Our vehicle dynamics teaching laboratory needs a reduced-scale stand-in for a car body on its suspension.
Students will use it to test suspension control: a spring-damper motion platform, driven at its four corners.

1. We need one rig a year.
2. The platform heaves and pitches, with roll, yaw and sway held. Heave is at least 160 mm in all, with at least 120 mm of it at the full speed of 500 mm/s. Pitch is ±5 degrees about mid-height. Front and rear supports stand at least 0.9 m apart.
3. Each corner gives a control force of 1,000 N on top of carrying the weight, and must also work with the springs removed.
4. It carries 20 kg of ballast, bolted on in changing patterns. It reports its own acceleration and pitch, true up to 4 Hz.
5. Each corner takes one of our spring and damper units: 13 N/mm, 1,800 N s/m, working length 550 to 770 mm. The lower eye is up to 35 mm wide on a 10 mm pin, and the upper joint takes an M8 screw.
6. If power fails at full speed, the platform stops within 20 mm and stays there.
7. Everything, hanging cables included, stays inside a 2 m circle on an uneven laboratory floor. The level deck stays between 0.9 and 1.35 m high, and nothing rises above 1.4 m. Total mass is at most 400 kg.
8. Our cabinet has six 400 V servo drives, 3 A rated and 9 A peak. Its cables end in M23, M12 and M8 plugs and must unplug at the rig. The two drives not needed at first should find axes fitted and wired for later tests.
9. The platform lifts off for rework, and the rest must then stand by itself. Greasing needs hand tools only, with the rig assembled.
10. The maker is a general machine and sheet-metal shop. It will make no moulds, dies or patterns for one rig, and two fitters with a hoist assemble it.

**Design reasoning**

## What a corner must push, and how fast

I put front and rear legs 1,030 mm apart, so 5 degrees of pitch moves a corner 515 × sin 5° = 45 mm. A stroke of 180 mm leaves room for that around mid-height.

A corner moves about 27 kg (estimate), which weighs 265 N. With the control force, the drive needs 1,265 N continuously at 500 mm/s.

A spring and damper unit adds at most 13 × 90 = 1,170 N at 90 mm from mid-stroke, and 1,800 × 0.5 = 900 N of damping. That is 2,070 N as an upper bound.

## Which way the legs stand

| Choice | Alternative | Why it loses |
|---|---|---|
| Four driven corner legs, two side guides | Six-axis hexapod | Needs all six drives just to stand, so none is free for later |
| Side guides | Central sliding column with a hinge | Would block roll too, but the two later axes need legs of their own anyway |
| Upright legs | Legs splayed 25° for sway | Feet at 595 + 819 × tan 25° = 977 mm, plus 132 mm of foot plate: outside the circle |
| Motor beside the cylinder, belt | Motor in line | Motor and shaft add 243 mm and save 75; the deck tops out at 1,362 mm |
| Screw lead 10 mm | 5 or 20 mm | 5 needs 6,000 rpm; 20 halves the rated force to 900 N |

All six legs stand on a circle of 595 mm radius. The side legs are fixed to the base and hold yaw and sway. Pitch shortens the plan distance to a corner by 515 × (1 − cos 5°) = 2 mm. A fixed corner leg would bind, so each has a ball joint at both ends, at least 766 mm apart, and leans only 0.15 degrees.

With the platform off, a corner leg would topple. A parking nut on its foot flange runs down 11 mm onto the ball joint's cap and locks the leg plumb.

## The cylinder

A 3.2 N m servo motor turns a 20 × 10 ball screw through a 1:1 toothed belt. At 90% efficiency, one newton metre gives 2π × 0.9 / 0.01 = 565 N.

- **Force:** 1,800 N rated against 1,265 N needed; 5,000 N at the 9 N m peak.
- **Speed:** 3,000 rpm × 10 mm = 500 mm/s.
- **Thrust:** two 7202 angular contact bearings, back to back, take it both ways.
- **Piston rod:** 25 × 21 mm tube. Its M25 × 1 thread leaves 97 mm², so the peak gives 51 MPa.
- **Nut torque:** a bronze key runs in the barrel's keyway and carries about 340 N.
- **Ends of stroke:** polyurethane buffers, 30 mm long below and 40 mm above.

The carriage runs on two 20 mm hardened rods with four ball bushings. A spring and damper unit pulls 108 mm off the leg's axis, which makes 224 N m at 2,070 N. In a slider block 70 mm high the bushings would stand 34 mm apart and carry 224 / (2 × 0.034) = 3,300 N each, if the piston rod took no share; such bushings are rated for 1 kN or so. The block is therefore 160 mm high, notched between the rods to save weight, and sets them 124 mm apart: 224 / (2 × 0.124) = 900 N. At the bottom of the stroke it clears the middle plate by 24 mm, and by 12 mm with the buffers squeezed. The rods are 895 mm long, so that the upper bushings stay on them at full stroke.

The side legs have the same cylinder, wired but uncoupled. A pocket 13 mm deep under each side carriage clears the idle rod end when the corners squeeze their buffers by 12 mm.

## Stopping without power

Each motor has a 9 N m spring-applied brake, worth 9 × 2π / 0.01 = 5,650 N. The moving corner feels like 235 kg, mostly rotor and screw (estimate). It coasts about 11 mm while the brake closes, then needs 6 mm: 17 mm in all. A powered quick stop at 5,000 N takes 7 mm.

## A light deck that doesn't sag

A 4 mm sheet alone is too soft. Two crossing spokes, 156 mm wide and held 916 mm apart at the driven corners, would sag about 27 mm under 20 kg. I bond a welded star of 30 × 20 mm bars under them, on edge toward the driven corners and flat toward the sides. The bars to the driven corners alone bend 0.5 mm at the middle. Folded corner plates and six rails form the rim.

## A base within the mass limit

A solid 20 mm bed of 1,370 mm diameter weighs 231 kg and would bring the rig to about 463 kg. A 6 mm ring on a welded hexagon of 35 mm tube weighs about 85 kg. Seven levelling feet suit the floor. Laminated shims under the ring set the side guides plumb.

## Pieces, materials and processes

With one rig a year, every shape comes from bar, sheet, tube or bought profile.

| Pieces | Material | Process, and what it asks |
|---|---|---|
| Frame tubes, spokes | S235 | Sawn and drilled; straight cuts |
| Saddles, corner plates, rails, motor plates | S235 | Laser and brake; room at each bend |
| Ring, hub and foot plates of the frame, panels | S235 | Laser; flat |
| Deck, belt covers | 5052-H32 | Laser; flat |
| Leg foot plates, belt housings, drive plates, middle plates, carriages, clevises, clips | 6061-T6 | Milled; related bores in one set-up |
| Joint flanges, pedestals, pistons | 6061-T6 | Turned, then milled or tapped |
| Barrels | 6063-T6 | Bought profile, faced and honed |
| Ball sockets and caps | Brass C360 | Turned; seat and register in one chucking |
| Ball studs | 42CrMo4 | Turned, ball hardened and ground |
| Piston rods | Stainless 304 | Ground tube, threaded |
| Deck star | 6061-T6 | Sawn bar, stepped, welded, then tapped |

Motors, screws, belts, bearings, bushings, rod stock, switches, connectors and feet are bought.

## Cables and signals

Motor and switch cables drop through the ring's 680 mm opening to two removable panels outside the frame. One carries 400 V power, the brakes' 24 V and earth, the other encoders, switches and sensor. Connector sizes and pin patterns keep power and signals apart. Three boards at the deck's centre are to measure acceleration and pitch, but their circuits aren't in the model yet; their lead leaves over the front rim.

## Assembly and service

1. Weld and paint the frame, screw the foot joints to the ring, bolt the ring onto its shims, then fit the foot flanges and run the parking nuts down.
2. Fit foot plates, rods and belt housings. Build each cylinder on the bench and set it on.
3. Add middle plates and carriages, then wire and hang the panels.
4. Build the platform on a flat table and hoist it on. Six balls drop into open sockets, and their caps are screwed from below.
5. Draw the parking nuts up, lock them, and test limits and brakes.

A hatch under the motor's pulley shows the belt, and one screw tensions it. Every ball joint has a grease nipple. The ball nut is greased through the breather hole at 150 mm of stroke.

## Check against the brief

| Need | Verdict |
|---|---|
| One rig | Met; no moulds, dies or patterns |
| Heave 160 mm, 120 at full speed | Met: 180 mm, and about 130 at full speed; the drives creep near the ends, and speeding up and slowing take about 7 mm each |
| 500 mm/s | Met at 3,000 rpm |
| Pitch ±5° | Met at mid-height; at full speed only with the platform's middle between 73 and 128 mm of stroke |
| Supports 0.9 m apart | Met: 1.03 m |
| Yaw and sway held | Met by the side guides |
| Roll held | Met only by drives and brakes, so the controller must keep left and right in step; there is no mechanical stop |
| 1,000 N a corner, springs off | Met steadily: 1,265 N, or 1,412 N with all ballast at one corner, against 1,800 N rated; fast reversals need an r.m.s. sum |
| 20 kg ballast | Met: sixteen M5 holes |
| True to 4 Hz | To be tested; first sway estimated at 10 Hz. The deck's 12 Hz can raise readings 1 / (1 − (4 / 12)²) = 1.13 times: a correction is still to be found |
| Spring and damper units | They fit, using 571 to 751 mm; full load to be tested, with 0.9 kN expected on guide bushings rated for 1 kN or so |
| Stop within 20 mm | To be tested; 17 mm expected |
| 2 m circle | Met: about 1.75 m over the hanging leads |
| Uneven floor | Levelling feet give 11 mm up or down; the floor's unevenness must be asked |
| Deck 0.9 to 1.35 m, top 1.4 m | Met: 1.01 to 1.19 m; highest rim 1.26 m |
| 400 kg | Met: about 317 kg |
| Cabinet plugs, two later axes | Sizes and wiring met; pin patterns and motor currents must be confirmed. Coupling a side cylinder needs a plain carriage plate |
| Platform off, rest stands | With the parking nuts down; the torque that withstands a knock has to be worked out |
| Greasing assembled | Met with the units off; fitted, they stand before the breather holes, and an angled nozzle is needed |
| Shop and two fitters | Met; hardening, plating and the three boards are sent out |

These weak spots stay open:

- **Twist:** if one drive faults, the rim twists by an estimated 10 mm, and it yields at about 17. The controller must trip at 2 mm of skew; the laboratory has yet to confirm this.
- **Side corners:** they are soft. A person leaning with 500 N moves one by about 8 mm. If the laboratory can't rule that out, the side ribs must be deeper.
- **Leg rotation:** only friction stops a corner leg from turning about its own axis, until its post meets the ring's edge at about 21° either way. A start at peak force twists the leg with (235 − 27) × 5,000 / 235 × 0.01 / (2π) = 7 N m, more than greased balls hold safely: each corner leg needs a link against turning, yet to be drawn. A 400 V cable must never be the stop. The motor's plugs stand 198 mm from that axis and travel 198 × 42 × π / 180 = 145 mm from stop to stop, so each corner leg's cables are cut 200 mm longer than their drawn runs, and tied nowhere between plug and panel. The whole turn is tried by hand with the power off, before the first run.
- **Guide bushings:** with the units on, full load comes close to their rating. If that rating stands for 50 km of travel, the more cautious of the two usual bases, they last 50 × (1 / 0.9)³ = 69 km at full load, or 38 hours at 500 mm/s. Before release, the bushings' supplier must confirm the rating; if it falls short, the slider blocks need larger bushings. On the built rig, the first runs with the units are short and slow, and measure this load.
- **Crushing:** carriages close to 24 mm above the middle plates. A fence with a gate switch must be added before the first run.

design.py (build123d, millimetres) builds the pieces and their assembly, and ends with product, the parts list, where each made piece names the folder of its shop programs. Its other words: bodies: what moves as one, the first standing still; joins: how the copies of a body hold; joints: a tree, each at 0 in the pose drawn; stops: copies that meet at the end of a range; loops: pins that close a linkage; couples: gears, screws, belts and cables; cables: drawn only; order: each copy with the way it comes from, and how far; show: about six seconds of the product at work; yearly: how many are made in a year; spec: the ratings, loads, sizes and flows of such a product; drives: what moves each axis; tools: tool points with their payload. Part 1 of 4:

FILE: design.py
"""Six-leg active suspension rig: a hexagonal platform that heaves and pitches on four driven corner legs and two side guides."""
import math
from functools import cache

from build123d import *


# ---------------------------------------------------------------- sizes
# A leg's own frame: x points away from the middle of the rig, z runs up the cylinder, the motor stands at -y.
LEG_R = 595
STATIONS = {"right": 0, "front right": 60, "front left": 120, "left": 180, "rear left": 240, "rear right": 300}
TWIST = {"front right": -4, "front left": -4, "rear left": -2, "rear right": -10}  # a corner leg is free to turn on its two balls
LEGS = list(STATIONS)
CORNERS = list(TWIST)
SIDES = [leg for leg in LEGS if leg not in TWIST]
STROKE, LIFT = 180, 53  # the cylinders' stroke, and how far the corner ones stand out
PITCH_RANGE, BALL_RANGE, PAYLOAD, TEST_FORCE = 5, 15, 20, 1000
LEAD_IN, PRESS = 0.5, 0.05  # a pressed-in bush is this much larger than its bore
SHIM_T = 0.5  # nominal: each shim is picked from 0.3 to 0.7 at assembly
COS30, TAN30 = math.cos(math.radians(30)), math.tan(math.radians(30))

# ISO metric threads: coarse pitch, clearance hole, counterbore
PITCH = {3: 0.5, 4: 0.7, 5: 0.8, 6: 1, 8: 1.25, 10: 1.5, 12: 1.75, 16: 2}
CLEAR = {3: 3.4, 4: 4.5, 5: 5.5, 6: 6.6, 8: 9, 10: 11, 12: 13}
CBORE = {5: 10, 6: 11, 8: 14, 10: 18}
FINE, ROD_FINE = 1.5, 1


def polar(r, angle):
    return r * math.cos(math.radians(angle)), r * math.sin(math.radians(angle))


def circle_of(d, count, start=0):
    return [polar(d / 2, start + 360 * k / count) for k in range(count)]


def turned(points, angle):
    c, s = polar(1, angle)
    return [(x * c - y * s, x * s + y * c, *rest) for x, y, *rest in points]


def both_sides(points):
    return [(x, side * y) for x, y in points for side in (1, -1)]


def mirrored(half):
    """Corners on the +y side, and their mirror images on the way back."""
    return [*half, *[(x, -y, *rest) for x, y, *rest in reversed(half)]]


def square_of(side, x=0, y=0):
    return [(x + i * side / 2, y + j * side / 2) for i, j in ((1, 1), (-1, 1), (-1, -1), (1, -1))]


def rectangle(x0, x1, y0, y1, r=0):
    return [(x0, y0, r), (x1, y0, r), (x1, y1, r), (x0, y1, r)]


def on_rim(flat, s, side=1):
    """A point near a corner of the hexagon, about the leg's axis: flat from the rig's middle, square to the side, and s along the side from its middle."""
    x, y = turned([(flat, -s)], 30)[0]
    return x - LEG_R, side * y


# Lower frame
FRAME_Z, FRAME_FLAT = 45, 645
TUBE, TUBE_WALL, TUBE_R, VENT_D = 35, 2.5, 4, 4
TUBE_LINE = FRAME_FLAT - TUBE / 2
SPOKE_FROM, SPOKE_TO = 35, 694
BASE_T = 6  # ring, hub and pads
HUB_D, HUB_HOLE = 170, 10
HUB_HOLES = circle_of(146, 6, 30)
FOOT_R, PAD_OUTLINE = 660, rectangle(-25, 25, -25, 25, 4)  # levelling feet under the corners
SADDLE_T, SADDLE_H, SADDLE_LIP = 6, 42, 40
SADDLE_WEB, SADDLE_FROM, SADDLE_TO = 243, 560, 628  # each web stands square to its side of the frame
SADDLE_Z = FRAME_Z + TUBE
RING_D, RING_BORE = 1370, 680
RING_SHIM_D, RING_SHIM_T = 28, 2  # nominal: each is peeled or stacked, 0 to 4, until the ring lies flat and the side guides stand plumb
RING_Z = SADDLE_Z + SADDLE_H + RING_SHIM_T
RING_TOP = RING_Z + BASE_T
RING_BOLTS = both_sides([on_rim(614, 265)])
RING_HOLE, RING_HOLES = 12, circle_of(1076, 6, 30)
EARTH_AT, EARTH_WAY = polar(503, 110), 104
EARTH_STACK = {8: (8.4, 15, 0.8, 20), 4: (4.3, 8, 0.5, 14)}  # by thread: hole, outside, lock washer's thickness, lug's length
LUG_T, LUG_BARREL = 0.8, 5

# The power and the signal panel hang on weld studs outside the frame, their sockets facing out between tube and ring; each comes off to change a cable
PANEL_ANGLE, SIGNAL_PANEL_ANGLE, PANEL_W, PANEL_T, PANEL_Z, PANEL_H, SOCKET_ROW = 90, 150, 480, 4, 50, 70, 47
PANEL_STUDS, PANEL_STUD_HOLE, PANEL_STUD_L = [(x, FRAME_Z + TUBE / 2 - PANEL_Z) for x in (-200, 0, 200)], 8, 14
MOTOR_SOCKETS, PANEL_EARTH_AT = [(120 - 60 * k, SOCKET_ROW) for k in range(6)], (200, SOCKET_ROW)  # 33 between the coupling nuts, and 83 under them
FEEDBACK_SOCKETS, SIGNAL_SOCKETS = ([(first + pitch * k, SOCKET_ROW) for k in range(6)] for first, pitch in ((-182, 47), (91, 27)))
SENSOR_SOCKET, SOCKET_PLAY = (-224, SOCKET_ROW), 0.3
BULKHEADS = {23: (25, 27, 30, 5, 55, 10), 12: (12, 15, 17, 3, 40, 8), 8: (8, 11, 11, 2.5, 30, 6)}  # by coupling thread: neck, collar's and nut's flats, nut's height, length behind, grip

# Ball joints
JOINT_D, SOCKET_H, CAP_H = 80, 45, 32
BALL_D, BALL_PLAY, BALL_Z = 40, 0.06, 42
CAP_PILOT, CAP_THROAT, CAP_MOUTH = 50, 29, 46
GREASE_D, GREASE_DEPTH, GREASE_WAY, GREASE_R, GREASE_WAY_Z, NIPPLE_Z, NIPPLE_DEPTH = 16, 6, 3, 29, 20, 37, 8
GREASE_PLUG, GREASE_PLUG_L, GREASE_PLUG_TAP = 4, 5, 7
FOOT_JOINT_TURN, HEAD_JOINT_TURN = 45, -90  # where the grease nipples point: at the head, past the end of the slider block
JOINT_PILOT, JOINT_PILOT_H = 24, 2.5
JOINT_SCREWS, JOINT_TAP = circle_of(64, 4, 45), 18  # from below, through the socket into the cap
NECK_D, COLLAR_D, COLLAR_FLATS, COLLAR_Z, SHOULDER_Z = 18, 24, 21, 37, 46
STUD_THREAD, STUD_LENGTH, STUD_RELIEF, STUD_RELIEF_D, STUD_RELIEF_R = 16, 21, 4, 13, 1
FLANGE_D, HEAD_FLANGE_H, FOOT_FLANGE_H, PEDESTAL_D = 100, 22, 32, 95
HEAD_FLANGE_SCREWS, HEAD_FLANGE_TAP, HEAD_PILOT, HEAD_PILOT_H = both_sides([polar(42, 45), polar(42, 115)]), 14, 24, 3  # their heads lie under the rails
HEAD_FLANGE_FLAT = 32  # makes room for the end of a rib
FOOT_SCREWS = circle_of(72, 4, 45)
FOOT_PILOT, FOOT_PILOT_H, PILOT_PLAY = 30, 19, 0.1
JOINT_H = BALL_Z + SHOULDER_Z
PARK_THREAD, PARK_D, PARK_H, PARK_RELIEF, PARK_RELIEF_D = 60, 90, 17, 3, 57.8  # the nut that locks a corner leg plumb
PARK_TRAVEL, PARK_HOLES, TOMMY_D, TOMMY_DEPTH, PARK_SCREW, PARK_SCREW_L = JOINT_H - SOCKET_H - CAP_H, (0, 180, 270), 8, 10, 6, 12

# Foot plate and guides
FOOT_Z, FOOT_T = RING_TOP + JOINT_H + FOOT_FLANGE_H, 15
FOOT_TOP = FOOT_Z + FOOT_T
FOOT_OUTLINE = rectangle(-143, 132, -82, 82, 15)
ROD_D, ROD_LENGTH, ROD_SEAT, ROD_HOLE, ROD_TAP = 20, 895, 4, 20.05, 18
RODS = both_sides([(112, 60)])
POST_X, POST_D, POST_LENGTH, POST_FLATS, POST_FLAT_H = 110, 28, 130, 24, 12
POST_RELIEF, POST_RELIEF_D = 3, 9.4
CLEVIS_X, CLEVIS_T, CLEVIS_W, CLEVIS_H, CLEVIS_GAP, CLEVIS_FLOOR = -122, 26, 70, 58, 36, 16
CLEVIS_PIN, CLEVIS_PIN_Z, CLEVIS_BEVEL = 10, 40, 5  # takes the lower eye of a spring and damper unit
CLEVIS_SCREWS = both_sides([(0, 26)])

# Belt drive
BELT_CENTRES = 120  # belt 400-5M-15
HOUSING_W, HOUSING_END, HOUSING_H, HOUSING_FLOOR, HOUSING_WALL = 110, -187, 58, 6, 15
HOUSING_OUTLINE = rectangle(-HOUSING_W / 2, HOUSING_W / 2, HOUSING_END, HOUSING_W / 2, 4)
HOUSING_POCKET = rectangle(HOUSING_WALL - HOUSING_W / 2, HOUSING_W / 2 - HOUSING_WALL, HOUSING_END + HOUSING_WALL, HOUSING_W / 2 - HOUSING_WALL, 12)
NOTCH_W, NOTCH_H, NOTCH_DEPTH = 5, 5, 6
NOTCHES = [(side * HOUSING_W / 2, y, 90 - 90 * side) for side in (1, -1) for y in (44, 33, -33, -44, -177)] + [(x, HOUSING_W / 2, 90) for x in (-42, 42)]
LID_Z, LID_T, SEAM = FOOT_TOP + HOUSING_H, 17, 1
LID_TOP = LID_Z + LID_T
LID_SCREWS, LID_SINK = [(side * 47.5, y) for side in (1, -1) for y in (47, -44, -179)], 5.5
DOWELS, DOWEL_D, DOWEL_LENGTH = [(47.5, 10), (-47.5, -125)], 5, 16
FOOT_DOWEL, BARREL_DOWEL, BARREL_DOWEL_D, BARREL_DOWEL_L, DOWEL_PLAY = (47.5, -66), (10, 27.5), 4, 40, 0.05  # these two clock the barrel to the guide rods
JACK_HOLES = [(side * 47.5, y) for side in (1, -1) for y in (36, -33)]  # M5, to press the lid off its dowels
HATCH, COVER_OUTLINE, COVER_T = rectangle(-36, 36, -162, -96, 12), rectangle(-51, 51, -170, -88, 6), 2  # under the motor's pulley
COVER_SCREWS, COVER_TAP = [(side * 45, y) for side in (1, -1) for y in (-100, -158)], 10
PULLEY_Z, PULLEY_TEETH, PULLEY_D, PULLEY_W, PULLEY_RIM, PULLEY_RIM_T = 295, 32, 49.8, 24, 54, 1.5
PULLEY_CONE, PULLEY_CONE_H, PULLEY_RECESS = 43, 4, 26  # the motor's pulley wedges into the belt, and takes its end washer in a recess
MOTOR_END, SCREW_END = (6, 16, 25, 3), (4, 10, 16, 2)  # what holds each pulley on its shaft: thread, depth, the washer's diameter and thickness
BELT_W, BELT_T, BELT_PITCH, TOOTH_D = 15, 1.7, 5, 3.2
MOTOR_W, MOTOR_H, MOTOR_FLANGE_T, MOTOR_CAP_H, MOTOR_NOTCH = 98, 203, 12, 45, 18
MOTOR_PILOT, MOTOR_PILOT_H, MOTOR_SHAFT, MOTOR_SHAFT_L = 95, 3, 19, 40  # IEC flange FF115
MOTOR_SCREWS, MOTOR_WINDOW, TENSION = circle_of(115, 4, 45), 60, 1
SLED_W, SLED_L, SLED_T, SLED_R, SLED_PLAY = 102, 104, 3, 8, 0.3  # the motor's plate, flush in the lid
TAB_W, TAB_H, TENSION_DROP = 16, 15, 10  # its tab, and the screw that draws it
MOTOR_KEY, SCREW_KEY, KEY_LENGTH = 6, 4, 16  # DIN 6885
SOCKET_X, SOCKET_Y, SOCKET_Z = 16, -77, 150
PLUG_D, PLUG_THREAD, PLUG_GRIP, POWER_PLUG_L, FEEDBACK_PLUG_L = 27, 23, 10, 75, 57  # M23 round connectors
MOTOR_RATED, MOTOR_PEAK, MOTOR_RPM, EFFICIENCY = 3.2, 9, 3000, 0.9
BRAKE_TORQUE, BRAKE_MS = 9, 20

# Electric cylinder, ends as ISO 15552 size 50
BARREL_W, BARREL_R, BARREL_BORE, BARREL_LENGTH, BARREL_TAP = 65, 6, 50, 414, 22
BARREL_OUTLINE = rectangle(-BARREL_W / 2, BARREL_W / 2, -BARREL_W / 2, BARREL_W / 2, BARREL_R)
BARREL_SCREWS, BARREL_SINK = square_of(46.5), 9
PROFILE_BORE, PROFILE_R = 49.8, 0.4  # the extruded profile as it is bought: its bore before honing, and its least radius
RIDGE_HALF, RIDGE_H, RIDGE_ROOM, RIDGE_PLAY = 12, 2, 14.5, 0.5  # the raised strip that carries the two switch slots, and the room that clip and middle plate leave it
RIDGE_X = BARREL_W / 2 + RIDGE_H
SLOT_Y, SLOT_W, SLOT_DEPTH = 6, 5.4, 4.5
KEYWAY_W, KEYWAY_X = 8.3, -28.4
SPIGOT_D, SPIGOT_H = 49.95, 4
BEARING_BORE, BEARING_D, BEARING_W, BEARING_RACE, BEARING_SUNK, BEARING_SHOULDER = 15, 35, 11, 21.4, 3, 29  # 7202 B
BEARING_Z, BLOCK_H = LID_TOP - BEARING_SUNK, 28
BARREL_Z = LID_TOP + BLOCK_H
HEAD_Z, HEAD_H, BOSS_D, BOSS_H = BARREL_Z + BARREL_LENGTH, 46, 40, 25
HEAD_TOP = HEAD_Z + HEAD_H + BOSS_H
BUSH_D, BUSH_L, WIPER_D, WIPER_SEAT, WIPER_H, HEAD_BORE = 28, 40, 33, 5, 7, 26
SCREW_D, SCREW_LEAD, SCREW_SEAT, SCREW_TOP, SCREW_TIP_L = 20, 10, 12, 775, 14
SCREW_FLATS, SCREW_FLAT_H = 17, 12  # hold the screw while its locknut and tip screw are tightened
LOCKNUT_D, LOCKNUT_H = 24, 8.6  # GUK 15 x 1
NUT_D, NUT_H, NUT_THREAD, NUT_NOSE = 38, 46, 35, 14
NUT_PIN_HOLES, NUT_PIN_D = both_sides([(0, 15)]), 4  # for the pin spanner
UPPER_BUFFER_D, LOWER_BUFFER_BORE, LOWER_BUFFER_D, LOWER_BUFFER_H = 46, 28, 44, 30
SQUEEZE = 12  # of the lower buffer, by a corner that arrives unbraked at full speed: 29 J, 6.5 kN
PISTON_Z, PISTON_D, PISTON_H, PISTON_BORE = BARREL_Z + SPIGOT_H + LOWER_BUFFER_H, 49, 156, 21
PISTON_SKIRT_BORE = NUT_D + 0.1  # the piston's skirt covers the whole ball nut
LUBE_Z, LUBE_GROOVE_W, LUBE_GROOVE_D, LUBE_HOLE = 30, 5, 40, 3  # a groove round the inside of the skirt feeds the nut's grease hole, wherever the thread leaves that
LUBE_THREAD, LUBE_THREAD_L, LUBE_SEAT_X, LUBE_SEAT_D = 4, 4, -24, 8  # the piston's grease nipple; its head runs in the keyway
LUBE_STROKE, BREATHER_L = 150, 4  # at this stroke the nipple stands behind the breather, which vents both ends through the keyway and comes out for the grease gun
BREATHER_Z = PISTON_Z + LUBE_Z + LUBE_STROKE - BARREL_Z
UPPER_BUFFER_H = HEAD_Z - SPIGOT_H - PISTON_Z - PISTON_H - STROKE
BANDS, BAND_W, BAND_ROOT, BAND_D = (14, 130), 10, 46.8, 49.9
SLIDE_KEY_W, SLIDE_KEY_H, SLIDE_KEY_L, SLIDE_KEY_X, SLIDE_KEY_Z = 8, 7, 40, -21, 95
SLIDE_KEY_SEAT = 7.97  # DIN 6885, P9; the barrel's keyway keeps the key in
SWITCH_Z, SWITCH_L, RUN_OUT = 402, 55, 20  # the magnet passes the middle of the switch this far before the nut meets its buffer
MAGNET_D, MAGNET_H, MAGNET_X, MAGNET_Z = 6, 3, 21, SWITCH_Z + SWITCH_L / 2 - RUN_OUT - PISTON_Z
PISTON_ROD_D, PISTON_ROD_BORE, PISTON_ROD_L, PISTON_ROD_NOSE = 25, 21, 300, 35
ROD_PILOT, ROD_PILOT_L, ROD_GUIDE, ROD_GUIDE_L, ROD_RUN_OUT = 23.6, 5, 25.05, 12, 2  # the rod stands on its end in the piston, and its thread runs out inside a plain guide
THREAD_RELIEF, THREAD_UNDERCUT = 3, 1.4
END_THREAD, END_NOSE, END_RIM, END_NECK, END_H, END_HEX, END_HEX_H, END_TAP = 22, 25, 3, 20, 18, 27, 8, 23
PISTON_NUT_END, PISTON_ROD_END = (NUT_THREAD, FINE, NUT_H + NUT_NOSE + 5), (PISTON_ROD_D, ROD_FINE, PISTON_ROD_NOSE - 3 * ROD_FINE)  # thread, pitch, depth
LOCK_SCREW, LOCK_SCREW_L, LOCK_SCREW_Z = 5, 6, NUT_H + NUT_NOSE / 2  # on the ball nut's solid nose
END_Z = PISTON_Z + PISTON_H + PISTON_ROD_L
TIP_BUSH_D, TIP_BUSH_FLOOR = 20.6, 4
CLIP_Z, CLIP_H, CLIP_T, CLIP_ARM, CLIP_PLAY, CLIP_BITE = 447, 10, 6, 18, 0.3, 0.05
CLIP_SCREW_X = BARREL_W / 2 - 12

# Middle plate, slider and carriage
GUIDE_HALF = 81
MIDDLE_T, MIDDLE_FROM, MIDDLE_TO, MIDDLE_RELIEF, MIDDLE_PLAY = 28, -25, 135, 12, 0.3
MIDDLE_Z = HEAD_Z - MIDDLE_T
ROD_RECESS, ROD_RECESS_H = 26, 1.5
CLAMP_T, CLAMP_HALF, CLAMP_SCREW_Y, CLAMP_SINK = 28, 50, 41, 9
SIDE_CLAMP_T, SIDE_CLAMP_HALF, SIDE_CLAMP_SCREW_Y = 18, 74, 65
CARRIAGE_Z, CARRIAGE_T = END_Z + END_H + LIFT, 20
CARRIAGE_TOP = CARRIAGE_Z + CARRIAGE_T
SLIDER_FROM, SLIDER_TO, SLIDER_LIP, SLIDER_SLOT_X, SLOT_PLAY = 70, 130, 70, 90, 0.2  # the lips set the bushings 124 apart, for the pull of a spring and damper unit
SLIDER_NOTCH_W, SLIDER_NOTCH_H = 80, 45  # between the rods, above and below, to save weight
SLIDER_H = 2 * SLIDER_LIP + CARRIAGE_T
BUSHING_D, BUSHING_L, BUSHING_SUNK = 28, 30, 3  # KH2030
SLIDER_SCREWS_Y, SLIDER_SINK = (-36, 0, 36), 11
LIP_SCREWS, LIP_SINK = both_sides([(80, 60)]), 52
CARRIAGE_OUTLINE = [(SLIDER_SLOT_X, -GUIDE_HALF, 0), (SLIDER_SLOT_X, GUIDE_HALF, 0), (-52, GUIDE_HALF, 3), (-126, 10, 3), (-126, -10, 3), (-52, -GUIDE_HALF, 3)]
CARRIAGE_SINK, DAMPER_AT, DAMPER_SINK = 15, (-108, 0), 9  # the tip takes the upper eye of a spring and damper unit
IDLE_POCKET_D, IDLE_POCKET_H = 34, SQUEEZE + 1  # a side carriage sinks over its idle rod end while the corners squeeze their buffers

# Platform
CORNER_Z, CORNER_T, CORNER_DROP, EAR_R, SKIRT_R = CARRIAGE_TOP + JOINT_H + HEAD_FLANGE_H, 4, 32, 4, 6
DECK_Z = CORNER_Z + CORNER_T
RIM_FLAT, RIM_H, RAIL_T, RAIL_W, RAIL_HALF, RAIL_INNER_HALF = 593.5, 60, 3, 85, 338, 292
EAR_FROM, EAR_TO = 219, 339  # along the rim, from the middle of a side
RIM_HOLES = [(s, z) for z, row in ((17, (240, 280, 320)), (32, (260, 300)), (47, (240, 280, 320))) for s in row]
RIM_SCREWS = [RIM_HOLES[0], RIM_HOLES[-1]]  # tapped straight into the ears, where they stand out; they work in shear
SKIRT_ANGLE, SKIRT_START, SKIRT_LENGTH = 10.5, (17, 103.5), 180
ROW_START, ROW_PITCH, ROW_COUNT = (17, 74), 21, 7
ROW = [(ROW_START[0] - polar(ROW_PITCH * k, SKIRT_ANGLE)[0], ROW_START[1] - polar(ROW_PITCH * k, SKIRT_ANGLE)[1]) for k in range(ROW_COUNT)]
ROW_SCREWS = [ROW[0], ROW[2]]
SPARE_D = 8
DECK_R, DECK_T, DECK_BOLT_R, DECK_SPOKE, WINDOW_FLAT, WINDOW_R = 500, 4, 458, 156, 375, 12
DECK_TOP = DECK_Z + DECK_T
DECK_OUTLINE = [(x, y, 3) for x, y in circle_of(2 * DECK_R, 6)]
WINDOWS = [turned([(DECK_SPOKE, 0, WINDOW_R), *[(WINDOW_FLAT, side * (WINDOW_FLAT - DECK_SPOKE) * TAN30, WINDOW_R) for side in (-1, 1)]], a + 30) for a in STATIONS.values()]
DECK_SPARES = [p for a in STATIONS.values() for p in turned(both_sides([(400, 22)]), a)]
DECK_FIXING_D = CLEAR[5]  # each takes an M5 bolt and nut: eight through a rib, eight beside one
DECK_FIXINGS = [(side * x, y + dy) for y in (-183, 250) for x, dy in ((101, 0), (149, 0), (111, -50), (139, -50)) for side in (1, -1)]
DECK_WASHER_D, DECK_WASHER_T, WASHER_T = 30, 1.5, 1.6

# A welded star of flat bars is bonded under the deck's spokes and screwed under all six corner plates: on edge toward the driven corners, flat toward the sides.
# With 20 kg on the deck its middle sags 0.6 and the side corners 1.7, and it rings at 12 Hz; 500 N on a side corner gives 170 MPa in the corner plate
RIB_T, RIB_W, RIB_STEP, RIB_TO, WELD_BEVEL = 20, 30, 433, LEG_R - HEAD_FLANGE_FLAT - 2, 6
RIB_SCREW_R, RIB_FIXING_D = 552, 6
BEAM_ANGLE, RIBBED = STATIONS["front right"], ["front left", "rear right"]

# Sensor stack; its accelerometer and gyro lie over the middle of the deck
STACK_Y, BOARD_W, BOARD_L, BOARD_T, TRAY_T = 20, 54, 70, 1.6, 4
TRAY_OUTLINE = rectangle(-29, 29, -37, 37, 3)
STACK_HOLES, BOARD_HOLE = [(i * 22.5, j * 30.5) for i in (1, -1) for j in (1, -1)], 3.2
SPACER_D, LOW_SPACER, HIGH_SPACER = 6, 4, 12
BOARD_Z = [DECK_TOP + TRAY_T + LOW_SPACER + k * (BOARD_T + HIGH_SPACER) for k in range(3)]
HEADER_X, HEADER_PINS, HEADER_PITCH = 23, 8, 2.54
HEADER_PIN, HEADER_HOLE, HEADER_SOCKET_H, HEADER_BODY_H, HEADER_TAIL, HEADER_MATE, STACKING_TAIL = 0.64, 1, 8.5, 2.5, 3, 6, 10.5
HEADERS, CONTACT_W = [(side * HEADER_X, 0) for side in (1, -1)], 1.4
CONTACTS = [(x, (k - (HEADER_PINS - 1) / 2) * HEADER_PITCH) for x, _ in HEADERS for k in range(HEADER_PINS)]
TERMINAL_Y, TIE_X, TIE_Y, TIE_W, TIE_T = 22, 4.5, 30.5, 2.5, 1  # the lead's terminal, and the tie that takes its pull
TIE_HOLES = [(side * TIE_X, TIE_Y) for side in (1, -1)]
DECK_EARTH_AT, DECK_EARTH_WAY, DECK_TIE, DECK_TIE_HOLE = (12, 66), 100, 26, 4  # the earth lug, and the tie on its lead, lie behind the stack
DECK_TIE_HOLES = [(DECK_EARTH_AT[0] + x, DECK_EARTH_AT[1] + y) for x, y in turned(both_sides([(DECK_TIE, TIE_X)]), DECK_EARTH_WAY)]

POWER_D, FEEDBACK_D, SIGNAL_D, SENSOR_D, EARTH_D = 12, 9, 3.5, 5, 3.5
LEAD_PLUG_D, LEAD_PLUG_L = 10, 28  # the M8 coupling in each switch's lead
UP, DOWN, ON_FLOOR, UNDER = (0, 0, 1), (0, 0, -1), (Align.CENTER, Align.CENTER, Align.MIN), (Align.CENTER, Align.CENTER, Align.MAX)
FLIP = Rot(180, 0, 0)


# ---------------------------------------------------------------- sketches and cutters
def outline(corners, plane=Plane.XY):
    """A polygon whose corners (x, y, radius) are rounded."""
    with BuildSketch(plane) as sketch:
        Polygon(*[c[:2] for c in corners], align=None)
        for x, y, r in (c for c in corners if len(c) > 2 and c[2]):
            fillet(sketch.vertices().sort_by_distance((x, y, 0))[0], r)
    return sketch.sketch


def half_section(points):
    """The half section (radius, z) of a round piece; a third number is the radius of the arc that leads to that point."""
    with BuildSketch(Plane.XZ) as sketch:
        with BuildLine():
            for a, b in zip(points, [*points[1:], points[0]]):
                RadiusArc(a[:2], b[:2], -b[2]) if len(b) > 2 else Line(a[:2], b[:2])
        make_face()
    return sketch.sketch


def cutter(points):
    with BuildPart() as tool:
        revolve(half_section(points), Axis.Z)
    return tool.part


def point_of(d):
    return d / 2 * math.tan(math.radians(20))


def bore(d, depth, top=0, bottom=0):
    """A flat-ended hole down from z = 0, with a lead-in at either end."""
    mouth = [(d / 2 + top, 0), (d / 2, -top)] if top else [(d / 2, 0)]
    foot = [(d / 2, bottom - depth), (d / 2 + bottom, -depth)] if bottom else [(d / 2, -depth)]
    return cutter([(0, 0), *mouth, *foot, (0, -depth)])


def drilled(d, depth):
    return cutter([(0, 0), (d / 2, 0), (d / 2, -depth), (0, -depth - point_of(d))])


def counterbored(size, sink, depth, d=None):
    d = d or CBORE[size]
    return cutter([(0, 0), (d / 2, 0), (d / 2, -sink), (CLEAR[size] / 2, -sink), (CLEAR[size] / 2, -depth), (0, -depth)])


def core_of(size, pitch=None):
    return round(size - (pitch or PITCH[size]) + 0.001, 1)


def core_for(reamer):
    return round(reamer - 0.29, 1)


def core_depth(size, depth):
    return depth + 3 * PITCH[size]


def tapped(size, depth):
    """A blind thread, drilled three pitches deeper."""
    core, deep = core_of(size), core_depth(size, depth)
    return cutter([(0, 0), (size / 2, 0), (size / 2, -depth), (core / 2, -depth), (core / 2, -deep), (0, -deep - point_of(core))])


def reamed(d, depth):
    """A blind dowel hole; the drill goes 2 deeper."""
    core = core_for(d)
    return cutter([(0, 0), (d / 2, 0), (d / 2, -depth), (core / 2, -depth), (core / 2, -depth - 2), (0, -depth - 2 - point_of(core))])


def at(points, z, turn=Location()):
    return [Pos(p[0], p[1], z) * turn for p in points]


def facing(point, way):
    """A place whose z points along way."""
    return Plane(origin=point, z_dir=way).location


def flange(start, end, t, height, up=1):
    """The section of a flange that is bent at a radius of one thickness along start to end, on the right of that line."""
    along = (Vector(*end) - Vector(*start)).normalized()
    plane = Plane(origin=(*start, 0 if up > 0 else t), x_dir=along.cross(Vector(UP)), z_dir=-along * up)
    with BuildSketch(plane) as sketch:
        with BuildLine():
            RadiusArc((0, 0), (2 * t, 2 * t), -2 * t)
            Polyline((2 * t, 2 * t), (2 * t, height), (t, height), (t, 2 * t))
            RadiusArc((t, 2 * t), (0, t), t)
            Line((0, t), (0, 0))
        make_face()
    return sketch.sketch


def tube_section(plane):
    with BuildSketch(plane) as sketch:
        RectangleRounded(TUBE, TUBE, TUBE_R)
        RectangleRounded(TUBE - 2 * TUBE_WALL, TUBE - 2 * TUBE_WALL, TUBE_R - TUBE_WALL, mode=Mode.SUBTRACT)
    return sketch.sketch


# ---------------------------------------------------------------- base
def make_frame_tube():
    with BuildPart() as p:
        extrude(tube_section(Plane.YZ), FRAME_FLAT, both=True)
        for side in (1, -1):
            split(bisect_by=Plane(origin=(side * TUBE_LINE * TAN30, 0, 0), z_dir=(-side, TAN30, 0)))
        with Locations((0, 0, -TUBE / 2)):
            Cylinder(VENT_D / 2, 3 * TUBE_WALL, mode=Mode.SUBTRACT)  # vents the welded ring
    return p.part


def make_spoke():
    with BuildPart() as p:
        extrude(tube_section(Plane.YZ), SPOKE_TO - SPOKE_FROM)
        with Locations((FOOT_R - SPOKE_FROM, 0, -TUBE / 2)):
            Cylinder(CLEAR[12] / 2, 3 * TUBE_WALL, mode=Mode.SUBTRACT)
    return p.part


def make_hub_plate():
    with BuildPart() as p:
        with BuildSketch():
            Circle(HUB_D / 2)
            Circle(12 / 2, mode=Mode.SUBTRACT)
            with Locations(*HUB_HOLES):
                Circle(HUB_HOLE / 2, mode=Mode.SUBTRACT)
        extrude(amount=BASE_T)
    return p.part


def make_foot_pad():
    with BuildPart() as p:
        extrude(outline(PAD_OUTLINE), BASE_T, UP)
        Hole(12 / 2)
    return p.part


SADDLE_BEND = SADDLE_WEB + 2 * SADDLE_T
SADDLE_HALF = [on_rim(FRAME_FLAT, SADDLE_BEND + 5), on_rim(SADDLE_TO, SADDLE_BEND), on_rim(SADDLE_FROM, SADDLE_BEND)]
SADDLE_OUTLINE = [(FRAME_FLAT / COS30 - LEG_R, 0, 10), *SADDLE_HALF, *[(x, -y) for x, y in reversed(SADDLE_HALF)]]


def make_saddle():
    """Ties a corner of the frame together, and carries the ring on two lipped webs. The lips are drilled through the ring, once the frame is welded."""
    t = SADDLE_T
    with BuildPart() as p:
        extrude(outline(SADDLE_OUTLINE), t, UP)
        for start, end in (SADDLE_OUTLINE[2:4], SADDLE_OUTLINE[4:6]):
            along = Vector(*end) - Vector(*start)
            with BuildSketch(Plane(origin=(*start, 0), x_dir=along.cross(Vector(UP)), z_dir=-along)):
                add(outline(rectangle(-SADDLE_LIP, 2 * t, 0, SADDLE_H, 2 * t)))
                add(outline(rectangle(-SADDLE_LIP - t, t, t, SADDLE_H - t, t)), mode=Mode.SUBTRACT)
                add(outline(rectangle(-2 * SADDLE_LIP, 0, -t, SADDLE_H / 2)), mode=Mode.SUBTRACT)
                add(outline(rectangle(-2 * SADDLE_LIP, 2 * t - SADDLE_LIP, 0, 2 * SADDLE_H)), mode=Mode.SUBTRACT)
            extrude(amount=-along.length)
        with Locations(*at(RING_BOLTS, SADDLE_H)):
            add(bore(CLEAR[10], t), mode=Mode.SUBTRACT)
    return p.part


def on_stations(points, legs):
    return [q for leg in legs for q in turned([(LEG_R + x, y) for x, y in points], STATIONS[leg])]


RING_CUT = [(RING_BORE, [(0, 0)]), (RING_HOLE, RING_HOLES), (CLEAR[10], on_stations(RING_BOLTS, LEGS)), (CLEAR[8], [*on_stations(FOOT_SCREWS, SIDES), EARTH_AT]),
            (CLEAR[6], on_stations(turned(JOINT_SCREWS, FOOT_JOINT_TURN), CORNERS))]
RING_PILOTS = on_stations([(0, 0)], LEGS)


def make_ring_plate():
    with BuildPart() as p:
        with BuildSketch():
            Circle(RING_D / 2)
            for d, places in [*RING_CUT, (JOINT_PILOT, RING_PILOTS)]:
                with Locations(*places):
                    Circle(d / 2, mode=Mode.SUBTRACT)
        extrude(amount=BASE_T)
    return p.part


PANEL_OUTLINE = rectangle(-PANEL_W / 2, PANEL_W / 2, 0, PANEL_H, 4)
PANEL_CUT = [(PANEL_STUD_HOLE, PANEL_STUDS), (BULKHEADS[23][0] + SOCKET_PLAY, MOTOR_SOCKETS), (CLEAR[8], [PANEL_EARTH_AT])]
SIGNAL_PANEL_CUT = [(PANEL_STUD_HOLE, PANEL_STUDS), *[(BULKHEADS[size][0] + SOCKET_PLAY, places) for size, places in ((23, FEEDBACK_SOCKETS), (12, [SENSOR_SOCKET]), (8, SIGNAL_SOCKETS))]]


def panel_plate(holes):
    with BuildPart() as p:
        extrude(outline(PANEL_OUTLINE), PANEL_T, UP)
        for d, places in holes:
            with Locations(*places):
                Hole(d / 2)
    return p.part


def make_connector_panel():
    """The six motors' 400 V, and the earth bolt."""
    return panel_plate(PANEL_CUT)


def make_signal_panel():
    """Encoders, switches and sensor: each voltage has a size of its own."""
    return panel_plate(SIGNAL_PANEL_CUT)


# ---------------------------------------------------------------- ball joints and pedestals
def shaft_end(d, z, way, c=LEAD_IN):
    """A chamfered shaft end at z, as two points of a half section that runs upward; way is +1 for an upper end."""
    return [(d / 2, z - c), (d / 2 - c, z)] if way > 0 else [(d / 2 - c, z), (d / 2, z + c)]


def bore_end(d, z, way, c=LEAD_IN):
    """The chamfered mouth of a bore, as two points of a half section that runs downward."""
    return [(d / 2 + c, z), (d / 2, z - c)] if way > 0 else [(d / 2, z + c), (d / 2 + c, z)]


def on_ball(d, ball=BALL_D):
    """How far from the ball's centre a circle of diameter d lies on it."""
    return math.sqrt(ball**2 - d**2) / 2


GREASE_Z = BALL_Z - on_ball(GREASE_D) - GREASE_DEPTH
SOCKET_FOOT = [*shaft_end(JOINT_PILOT - PILOT_PLAY, -JOINT_PILOT_H, -1), ((JOINT_PILOT - PILOT_PLAY) / 2, 0), *shaft_end(JOINT_D, 0, -1)]
SOCKET_FACE, REGISTER_Z = SOCKET_H - SHIM_T, BALL_Z - SHIM_T  # the cap sits on the shim alone
SOCKET_SEAT = [*bore_end(CAP_PILOT, SOCKET_FACE, 1), (CAP_PILOT / 2, REGISTER_Z), (on_ball(2 * SHIM_T), REGISTER_Z), (GREASE_D / 2, BALL_Z - on_ball(GREASE_D), -BALL_D / 2)]


GREASE_RISER = SOCKET_FACE - GREASE_WAY_Z + 1


def make_ball_socket():
    """Grease runs from the nipple down and in to the pocket under the ball, and must cross the loaded seat to get out; shim and plug shut the two drillings."""
    with BuildPart() as p:
        revolve(half_section([(0, -JOINT_PILOT_H), *SOCKET_FOOT, *shaft_end(JOINT_D, SOCKET_FACE, 1), *SOCKET_SEAT, (GREASE_D / 2, GREASE_Z), (0, GREASE_Z)]), Axis.Z)
        with Locations(*JOINT_SCREWS):
            Hole(CLEAR[6] / 2)
        with Locations(facing((JOINT_D / 2, 0, NIPPLE_Z), (1, 0, 0))):
            add(tapped(6, NIPPLE_DEPTH), mode=Mode.SUBTRACT)
        with Locations((GREASE_R, 0, SOCKET_FACE)):
            add(drilled(GREASE_WAY, GREASE_RISER), mode=Mode.SUBTRACT)
        with Locations(facing((JOINT_D / 2, 0, GREASE_WAY_Z), (1, 0, 0))):
            add(tapped(GREASE_PLUG, GREASE_PLUG_TAP), mode=Mode.SUBTRACT)
            add(bore(GREASE_WAY, JOINT_D / 2), mode=Mode.SUBTRACT)
    return p.part


SHIM_D, SHIM_CUT = JOINT_D - 2 * LEAD_IN, [(CLEAR[6], JOINT_SCREWS), (CAP_PILOT + 2 * LEAD_IN, [(0, 0)])]


def make_joint_shim():
    """Sets the ball's play, and takes up its wear."""
    with BuildPart() as p:
        Cylinder(SHIM_D / 2, SHIM_T, align=ON_FLOOR)
        for d, places in SHIM_CUT:
            with Locations(*places):
                Hole(d / 2)
    return p.part


CAP_DROP = BALL_Z - SOCKET_H
CAP_FOOT = [*shaft_end(CAP_PILOT - PILOT_PLAY, CAP_DROP, -1), ((CAP_PILOT - PILOT_PLAY) / 2, 0), *shaft_end(JOINT_D, 0, -1)]
THROAT_Z = CAP_DROP + on_ball(CAP_THROAT)
CAP_CONE = [(CAP_MOUTH / 2, CAP_H), (CAP_THROAT / 2, THROAT_Z + 1), (CAP_THROAT / 2, THROAT_Z)]


def make_ball_cap():
    with BuildPart() as p:
        revolve(half_section([*CAP_FOOT, *shaft_end(JOINT_D, CAP_H, 1, 1), *CAP_CONE, (BALL_D / 2, CAP_DROP, -BALL_D / 2)]), Axis.Z)
        with Locations(*at(JOINT_SCREWS, 0, FLIP)):
            add(tapped(6, JOINT_TAP), mode=Mode.SUBTRACT)
    return p.part


STUD_BALL, STUD_FLAT, NECK_R = BALL_D - BALL_PLAY, 10, (COLLAR_D - NECK_D) / 2
STUD_TIP, NECK_Z = -on_ball(STUD_FLAT, STUD_BALL), on_ball(COLLAR_D, STUD_BALL + 2 * NECK_R)
STUD_HEAD = [(STUD_FLAT / 2, STUD_TIP), (STUD_BALL / 2, 0, STUD_BALL / 2), (*[v * STUD_BALL / (STUD_BALL + 2 * NECK_R) for v in (COLLAR_D / 2, NECK_Z)], STUD_BALL / 2),
             (NECK_D / 2, NECK_Z, -NECK_R), (NECK_D / 2, COLLAR_Z - NECK_R), (COLLAR_D / 2, COLLAR_Z, -NECK_R)]
STUD_SHANK = [(COLLAR_D / 2, SHOULDER_Z), (STUD_RELIEF_D / 2 + STUD_RELIEF_R, SHOULDER_Z), (STUD_RELIEF_D / 2, SHOULDER_Z + STUD_RELIEF_R, -STUD_RELIEF_R),
              (STUD_RELIEF_D / 2, SHOULDER_Z + STUD_RELIEF - STUD_RELIEF_R), (STUD_RELIEF_D / 2 + STUD_RELIEF_R, SHOULDER_Z + STUD_RELIEF, -STUD_RELIEF_R),
              (STUD_THREAD / 2, SHOULDER_Z + STUD_RELIEF), *shaft_end(STUD_THREAD, SHOULDER_Z + STUD_LENGTH, 1, 1.5)]


def make_ball_stud():
    with BuildPart() as p:
        revolve(half_section([(0, STUD_TIP), *STUD_HEAD, *STUD_SHANK, (0, SHOULDER_Z + STUD_LENGTH)]), Axis.Z)
        with Locations(*at(both_sides([(0, COLLAR_FLATS / 2 + 5)]), SHOULDER_Z)):
            Box(COLLAR_D, 10, SHOULDER_Z - COLLAR_Z + NECK_R, align=UNDER, mode=Mode.SUBTRACT)
    return p.part


HEAD_FLANGE_TOP = HEAD_FLANGE_H + HEAD_PILOT_H
HEAD_SPIGOT = [*shaft_end(FLANGE_D, HEAD_FLANGE_H, 1), (HEAD_PILOT / 2, HEAD_FLANGE_H), *shaft_end(HEAD_PILOT, HEAD_FLANGE_TOP, 1)]


def make_head_flange():
    """Its spigot centres it in the corner plate."""
    with BuildPart() as p:
        revolve(half_section([*shaft_end(FLANGE_D, 0, -1), *HEAD_SPIGOT, (STUD_THREAD / 2, HEAD_FLANGE_TOP), *bore_end(STUD_THREAD, 0, -1)]), Axis.Z)
        split(bisect_by=Plane.YZ.offset(-HEAD_FLANGE_FLAT))
        with Locations(*at(HEAD_FLANGE_SCREWS, HEAD_FLANGE_H)):
            add(tapped(5, HEAD_FLANGE_TAP), mode=Mode.SUBTRACT)
    return p.part


def foot_spigot(d, z):
    """The top of a foot flange or pedestal: it centres the foot plate and the belt housing."""
    return [*shaft_end(d, z, 1), ((FOOT_PILOT - PILOT_PLAY) / 2, z), *shaft_end(FOOT_PILOT - PILOT_PLAY, z + FOOT_PILOT_H, 1, 1)]


FOOT_TAP, STUD_TAP = 20, 25
PARK_BOSS = [*shaft_end(PARK_THREAD, 0, -1, 1), (PARK_THREAD / 2, PARK_H - PARK_RELIEF), (PARK_RELIEF_D / 2, PARK_H - PARK_RELIEF), (PARK_RELIEF_D / 2, PARK_H)]


def make_foot_flange():
    with BuildPart() as p:
        revolve(half_section([(0, 0), *PARK_BOSS, *shaft_end(FLANGE_D, PARK_H, -1), *foot_spigot(FLANGE_D, FOOT_FLANGE_H), (0, FOOT_FLANGE_H + FOOT_PILOT_H)]), Axis.Z)
        with Locations(FLIP):
            add(tapped(STUD_THREAD, STUD_TAP), mode=Mode.SUBTRACT)
            add(bore(STUD_THREAD, STUD_RELIEF, LEAD_IN), mode=Mode.SUBTRACT)
        with Locations(*FOOT_SCREWS):
            Hole(8 / 2)
    return p.part


def on_parking_nut(angle):
    return (*polar(PARK_D / 2, angle), PARK_H / 2), (*polar(1, angle), 0)


def make_parking_nut():
    """Run down onto the ball cap with a tommy bar, it locks the leg plumb while the platform is off; in use it is drawn up tight, and its set screw keeps it there."""
    with BuildPart() as p:
        revolve(half_section([*shaft_end(PARK_D, 0, -1, 1), *shaft_end(PARK_D, PARK_H, 1, 1), (PARK_THREAD / 2, PARK_H), (PARK_THREAD / 2, 0)]), Axis.Z)
        with Locations(*[facing(*on_parking_nut(angle)) for angle in PARK_HOLES]):
            add(drilled(TOMMY_D, TOMMY_DEPTH), mode=Mode.SUBTRACT)
        with Locations(facing(*on_parking_nut(90))):
            add(bore(PARK_SCREW, PARK_D / 2), mode=Mode.SUBTRACT)
    return p.part


PEDESTAL_H = FOOT_Z - RING_TOP
PEDESTAL_FOOT = [*SOCKET_FOOT[:3], *shaft_end(PEDESTAL_D, 0, -1)]


def make_pedestal():
    with BuildPart() as p:
        revolve(half_section([(0, -JOINT_PILOT_H), *PEDESTAL_FOOT, *foot_spigot(PEDESTAL_D, PEDESTAL_H), (0, PEDESTAL_H + FOOT_PILOT_H)]), Axis.Z)
        with Locations(*at(FOOT_SCREWS, PEDESTAL_H), *at(FOOT_SCREWS, 0, FLIP)):
            add(tapped(8, FOOT_TAP), mode=Mode.SUBTRACT)
    return p.part


# ---------------------------------------------------------------- foot of a leg
CLEVIS_HOLES = [(CLEVIS_X + x, y) for x, y in CLEVIS_SCREWS]
DOWEL_DEPTH = 9  # a dowel stands on the end of its reamed hole, and the next piece shuts it in


def make_foot_plate():
    with BuildPart() as p:
        extrude(outline(FOOT_OUTLINE), FOOT_T, UP)
        with Locations((0, 0, FOOT_T)):
            add(bore(FOOT_PILOT, FOOT_T, LEAD_IN, LEAD_IN), mode=Mode.SUBTRACT)
        with Locations(*at(RODS, FOOT_T)):
            add(bore(ROD_HOLE, ROD_SEAT, LEAD_IN), mode=Mode.SUBTRACT)
        with Locations(*RODS, *FOOT_SCREWS, *CLEVIS_HOLES):
            Hole(CLEAR[8] / 2)
        with Locations((POST_X, 0)):
            Hole(12 / 2)
        with Locations((*FOOT_DOWEL, FOOT_T)):
            add(reamed(DOWEL_D, DOWEL_DEPTH), mode=Mode.SUBTRACT)
    return p.part


POST_STUD = [*shaft_end(POST_D, 0, 1), (POST_RELIEF_D / 2, 0), (POST_RELIEF_D / 2, POST_RELIEF), (6, POST_RELIEF), *shaft_end(12, FOOT_T, 1, 1.2)]

def make_post():
    """Hangs beside the ring's edge, and meets it when a corner leg leans 8 degrees outward."""
    with BuildPart() as p:
        revolve(half_section([(0, -POST_LENGTH), *shaft_end(POST_D, -POST_LENGTH, -1, 1), *POST_STUD, (0, FOOT_T)]), Axis.Z)
        with Locations(*both_sides([(0, POST_FLATS / 2 + 5)])):
            Box(POST_D, 10, POST_FLAT_H, align=UNDER, mode=Mode.SUBTRACT)
    return p.part


CLEVIS_TAP, CLEVIS_ROOT_R = 18, 5
CLEVIS_FACE = [(-CLEVIS_W / 2, 0, 0), (CLEVIS_W / 2, 0, 0), (CLEVIS_W / 2, CLEVIS_H, 0), (CLEVIS_GAP / 2, CLEVIS_H, 0), (CLEVIS_GAP / 2, CLEVIS_FLOOR, CLEVIS_ROOT_R + 0.5),
               (-CLEVIS_GAP / 2, CLEVIS_FLOOR, CLEVIS_ROOT_R + 0.5), (-CLEVIS_GAP / 2, CLEVIS_H, 0), (-CLEVIS_W / 2, CLEVIS_H, 0)]


def make_clevis():
    with BuildPart() as p:
        extrude(outline(CLEVIS_FACE, Plane.YZ), CLEVIS_T / 2, both=True)
        chamfer(p.edges().filter_by(Axis.Y).group_by(Axis.Z)[-1], CLEVIS_BEVEL)
        with Locations(facing((0, 0, CLEVIS_PIN_Z), (0, 1, 0))):
            Hole(CLEVIS_PIN / 2)
        with Locations(*at(CLEVIS_SCREWS, 0, FLIP)):
            add(tapped(8, CLEVIS_TAP), mode=Mode.SUBTRACT)
    return p.part


def make_guide_rod():
    with BuildPart() as p:
        Cylinder(ROD_D / 2, ROD_LENGTH, align=ON_FLOOR)
        chamfer(p.edges().filter_by(GeomType.CIRCLE), 1)
        with Locations(FLIP):
            add(tapped(8, ROD_TAP), mode=Mode.SUBTRACT)
    return p.part


# ---------------------------------------------------------------- belt drive
LID_TAP, BARREL_DOWEL_IN = 15, (BARREL_DOWEL_L - BLOCK_H) / 2
MOTOR_HOLES = [(x, y - BELT_CENTRES) for x, y in MOTOR_SCREWS]


def make_belt_housing():
    with BuildPart() as p:
        extrude(outline(HOUSING_OUTLINE), HOUSING_H, UP)
        chamfer(p.edges().group_by(Axis.Z)[-1], SEAM)
        extrude(outline(HOUSING_POCKET, Plane.XY.offset(HOUSING_FLOOR)), HOUSING_H, UP, mode=Mode.SUBTRACT)
        with Locations((0, 0, HOUSING_FLOOR)):
            add(bore(FOOT_PILOT, HOUSING_FLOOR, 0, LEAD_IN), mode=Mode.SUBTRACT)
        with Locations(*FOOT_SCREWS):
            Hole(CLEAR[8] / 2)
        with Locations(*at(LID_SCREWS, HOUSING_H)):
            add(tapped(5, LID_TAP), mode=Mode.SUBTRACT)
        with Locations(*at(DOWELS, HOUSING_H)):
            add(reamed(DOWEL_D, DOWEL_DEPTH), mode=Mode.SUBTRACT)
        with Locations(Pos(*FOOT_DOWEL) * FLIP):
            add(reamed(DOWEL_D + DOWEL_PLAY, DOWEL_DEPTH), mode=Mode.SUBTRACT)
        extrude(outline(HATCH), HOUSING_FLOOR, UP, mode=Mode.SUBTRACT)
        with Locations(*at(COVER_SCREWS, 0, FLIP)):
            add(tapped(4, COVER_TAP), mode=Mode.SUBTRACT)
        with BuildSketch():
            with Locations(*[Pos(x, y) * Rot(0, 0, a) for x, y, a in NOTCHES]):
                SlotOverall(2 * NOTCH_DEPTH, NOTCH_W)
        extrude(amount=NOTCH_H, mode=Mode.SUBTRACT)
    return p.part


def make_belt_cover():
    """With it off, the belt is seen, felt for its tension, and led onto the motor's pulley."""
    with BuildPart() as p:
        extrude(outline(COVER_OUTLINE), COVER_T, UP)
        with Locations(*COVER_SCREWS):
            Hole(CLEAR[4] / 2)
    return p.part


MOTOR_SEAT, MOTOR_SEAT_H = MOTOR_PILOT + SLED_PLAY, MOTOR_PILOT_H + 0.5
SLED_OUTLINE = rectangle(-SLED_W / 2, SLED_W / 2, -SLED_L / 2, SLED_L / 2, SLED_R)
SLED_CUT = [(MOTOR_SEAT, [(0, 0)]), (8 + 2 * TENSION, MOTOR_SCREWS)]
TAB_ROOT, TAB_FACE = [(-TAB_W / 2, -SLED_L / 2), (TAB_W / 2, -SLED_L / 2)], -SLED_L / 2 - 2 * SLED_T


def make_motor_plate():
    """Fits round the motor's pilot; the tension screw draws it, and the motor, away from the cylinder."""
    with BuildPart() as p:
        extrude(outline(SLED_OUTLINE), SLED_T, UP)
        for d, places in SLED_CUT:
            with Locations(*places):
                Hole(d / 2)
        extrude(flange(*TAB_ROOT, SLED_T, TAB_H, -1), TAB_W, (1, 0, 0))
        with Locations(facing((0, TAB_FACE, SLED_T - TENSION_DROP), (0, -1, 0))):
            add(bore(4, SLED_T), mode=Mode.SUBTRACT)
    return p.part


SLED_POCKET = rectangle(-SLED_W / 2 - SLED_PLAY, SLED_W / 2 + SLED_PLAY, *[side * (SLED_L / 2 + TENSION) - BELT_CENTRES for side in (-1, 1)], SLED_R)
TAB_SLOT_W = 2 * SLED_T + 3 * TENSION
TAB_SLOT_L, TAB_SLOT_Y = TAB_W + TAB_SLOT_W + 1, TAB_FACE + SLED_T - BELT_CENTRES


def make_drive_plate():
    """The belt housing's lid: it carries the cylinder and the motor, which slides to tension the belt."""
    with BuildPart() as p:
        extrude(outline(HOUSING_OUTLINE), LID_T, UP)
        chamfer(p.edges().filter_by(Axis.Z, reverse=True), SEAM)
        Hole(BEARING_SHOULDER / 2)
        with Locations((0, 0, LID_T)):
            add(bore(BEARING_D, BEARING_SUNK, LEAD_IN), mode=Mode.SUBTRACT)
        extrude(outline(SLED_POCKET, Plane.XY.offset(LID_T - SLED_T)), SLED_T, UP, mode=Mode.SUBTRACT)
        with BuildSketch(Plane.XY.offset(LID_T)):
            with Locations((0, -BELT_CENTRES)):
                SlotCenterToCenter(2 * TENSION, MOTOR_SEAT, rotation=90)
        extrude(amount=-MOTOR_SEAT_H, mode=Mode.SUBTRACT)
        with BuildSketch():
            with Locations((0, TAB_SLOT_Y)):
                SlotOverall(TAB_SLOT_L, TAB_SLOT_W)
        extrude(amount=LID_T, mode=Mode.SUBTRACT)
        with Locations(facing((0, HOUSING_END, LID_T - TENSION_DROP), (0, -1, 0))):
            add(bore(CLEAR[4], TAB_SLOT_Y - HOUSING_END), mode=Mode.SUBTRACT)
        with Locations((0, -BELT_CENTRES)):
            Hole(MOTOR_WINDOW / 2)
        with Locations(*MOTOR_HOLES):
            Hole(8 / 2)
        with Locations(*at(LID_SCREWS, LID_T)):
            add(counterbored(5, LID_SINK, LID_T), mode=Mode.SUBTRACT)
        with Locations(*at(BARREL_SCREWS, 0, FLIP)):
            add(counterbored(8, BARREL_SINK, LID_T), mode=Mode.SUBTRACT)
        with Locations(*at(DOWELS, 0, FLIP)):
            add(reamed(DOWEL_D + DOWEL_PLAY, DOWEL_DEPTH), mode=Mode.SUBTRACT)
        with Locations((*BARREL_DOWEL, LID_T)):
            add(reamed(BARREL_DOWEL_D, BARREL_DOWEL_IN), mode=Mode.SUBTRACT)
        with Locations(*JACK_HOLES):
            Hole(5 / 2)
    return p.part


# ---------------------------------------------------------------- cylinder
BEARING_DEPTH = 2 * BEARING_W + SHIM_T - BEARING_SUNK  # a shim makes the housing nip both outer rings


def make_bearing_housing():
    with BuildPart() as p:
        extrude(outline(BARREL_OUTLINE), BLOCK_H, UP)
        revolve(half_section([(0, BLOCK_H), (SPIGOT_D / 2, BLOCK_H), *shaft_end(SPIGOT_D, BLOCK_H + SPIGOT_H, 1), (0, BLOCK_H + SPIGOT_H)]), Axis.Z)
        Hole(BEARING_SHOULDER / 2)
        with Locations(FLIP):
            add(bore(BEARING_D, BEARING_DEPTH, LEAD_IN), mode=Mode.SUBTRACT)
        with Locations(*BARREL_SCREWS):
            Hole(CLEAR[8] / 2)
        with Locations(BARREL_DOWEL):
            Hole((BARREL_DOWEL_D + DOWEL_PLAY) / 2)
    return p.part


SLOT_CORNERS = [(RIDGE_X - depth, SLOT_Y + side * SLOT_W / 2, PROFILE_R) for side, depth in ((-1, 0), (-1, SLOT_DEPTH), (1, SLOT_DEPTH), (1, 0))]
PROFILE_OUTLINE = mirrored([*SLOT_CORNERS, (RIDGE_X, RIDGE_HALF, 1), (BARREL_W / 2, RIDGE_HALF + RIDGE_H, 1), *BARREL_OUTLINE[2:]])
RIDGE_RELIEF = mirrored([(BARREL_W / 2, RIDGE_ROOM + RIDGE_H + RIDGE_PLAY, 0), (RIDGE_X + RIDGE_PLAY, RIDGE_ROOM, 5.5)])


def barrel_profile():
    """Cylinder profile of size 50, sold by the metre: bore, keyway, switch slots and four screw ports come with it."""
    with BuildSketch() as sketch:
        add(outline(PROFILE_OUTLINE))
        Circle(PROFILE_BORE / 2, mode=Mode.SUBTRACT)
        Rectangle(-KEYWAY_X, KEYWAY_W, align=(Align.MAX, Align.CENTER), mode=Mode.SUBTRACT)
        fillet(sketch.vertices().filter_by_position(Axis.X, KEYWAY_X - 1, 0).filter_by_position(Axis.Y, -KEYWAY_W, KEYWAY_W), PROFILE_R)
        with Locations(*BARREL_SCREWS):
            Circle(core_of(8) / 2, mode=Mode.SUBTRACT)
    return sketch.sketch


def make_barrel():
    """A length of the profile, faced, honed and tapped."""
    with BuildPart() as p:
        extrude(barrel_profile(), BARREL_LENGTH, UP)
        with Locations((0, 0, BARREL_LENGTH)):
            add(bore(BARREL_BORE, BARREL_LENGTH, 1, 1), mode=Mode.SUBTRACT)
        with Locations(*at(BARREL_SCREWS, BARREL_LENGTH), *at(BARREL_SCREWS, 0, FLIP)):
            add(bore(8, BARREL_TAP), mode=Mode.SUBTRACT)
        with Locations(Pos(*BARREL_DOWEL) * FLIP):
            add(drilled(BARREL_DOWEL_D + DOWEL_PLAY, BARREL_DOWEL_IN + 2), mode=Mode.SUBTRACT)
        with Locations(facing((-BARREL_W / 2, 0, BREATHER_Z), (-1, 0, 0))):
            add(bore(6, BARREL_W / 2), mode=Mode.SUBTRACT)
    return p.part


def make_cylinder_head():
    top = HEAD_H + BOSS_H
    with BuildPart() as p:
        extrude(outline(BARREL_OUTLINE), HEAD_H, UP)
        revolve(half_section([(0, -SPIGOT_H), *shaft_end(SPIGOT_D, -SPIGOT_H, -1), (SPIGOT_D / 2, 1), (BOSS_D / 2, 1), *shaft_end(BOSS_D, top, 1), (0, top)]), Axis.Z)
        Hole(HEAD_BORE / 2)
        with Locations((0, 0, top)):
            add(bore(WIPER_D, WIPER_SEAT, LEAD_IN), mode=Mode.SUBTRACT)
            add(bore(BUSH_D, WIPER_SEAT + BUSH_L), mode=Mode.SUBTRACT)
        with Locations(*at(BARREL_SCREWS, HEAD_H)):
            add(counterbored(8, BARREL_SINK, HEAD_H), mode=Mode.SUBTRACT)
    return p.part


def piston_thread(d, pitch, depth):
    core, deep = (d - pitch) / 2, depth + 3 * pitch
    return cutter([(0, 0), (d / 2, 0), (d / 2, -depth), (core, -depth), (core, -deep), (0, -deep)])


def ring_groove(inside, outside, z, width):
    return half_section([(r, h) for r, h, _ in rectangle(inside / 2, outside / 2, z, z + width)])


LUBE_SEAT = facing((LUBE_SEAT_X, 0, LUBE_Z), (-1, 0, 0))
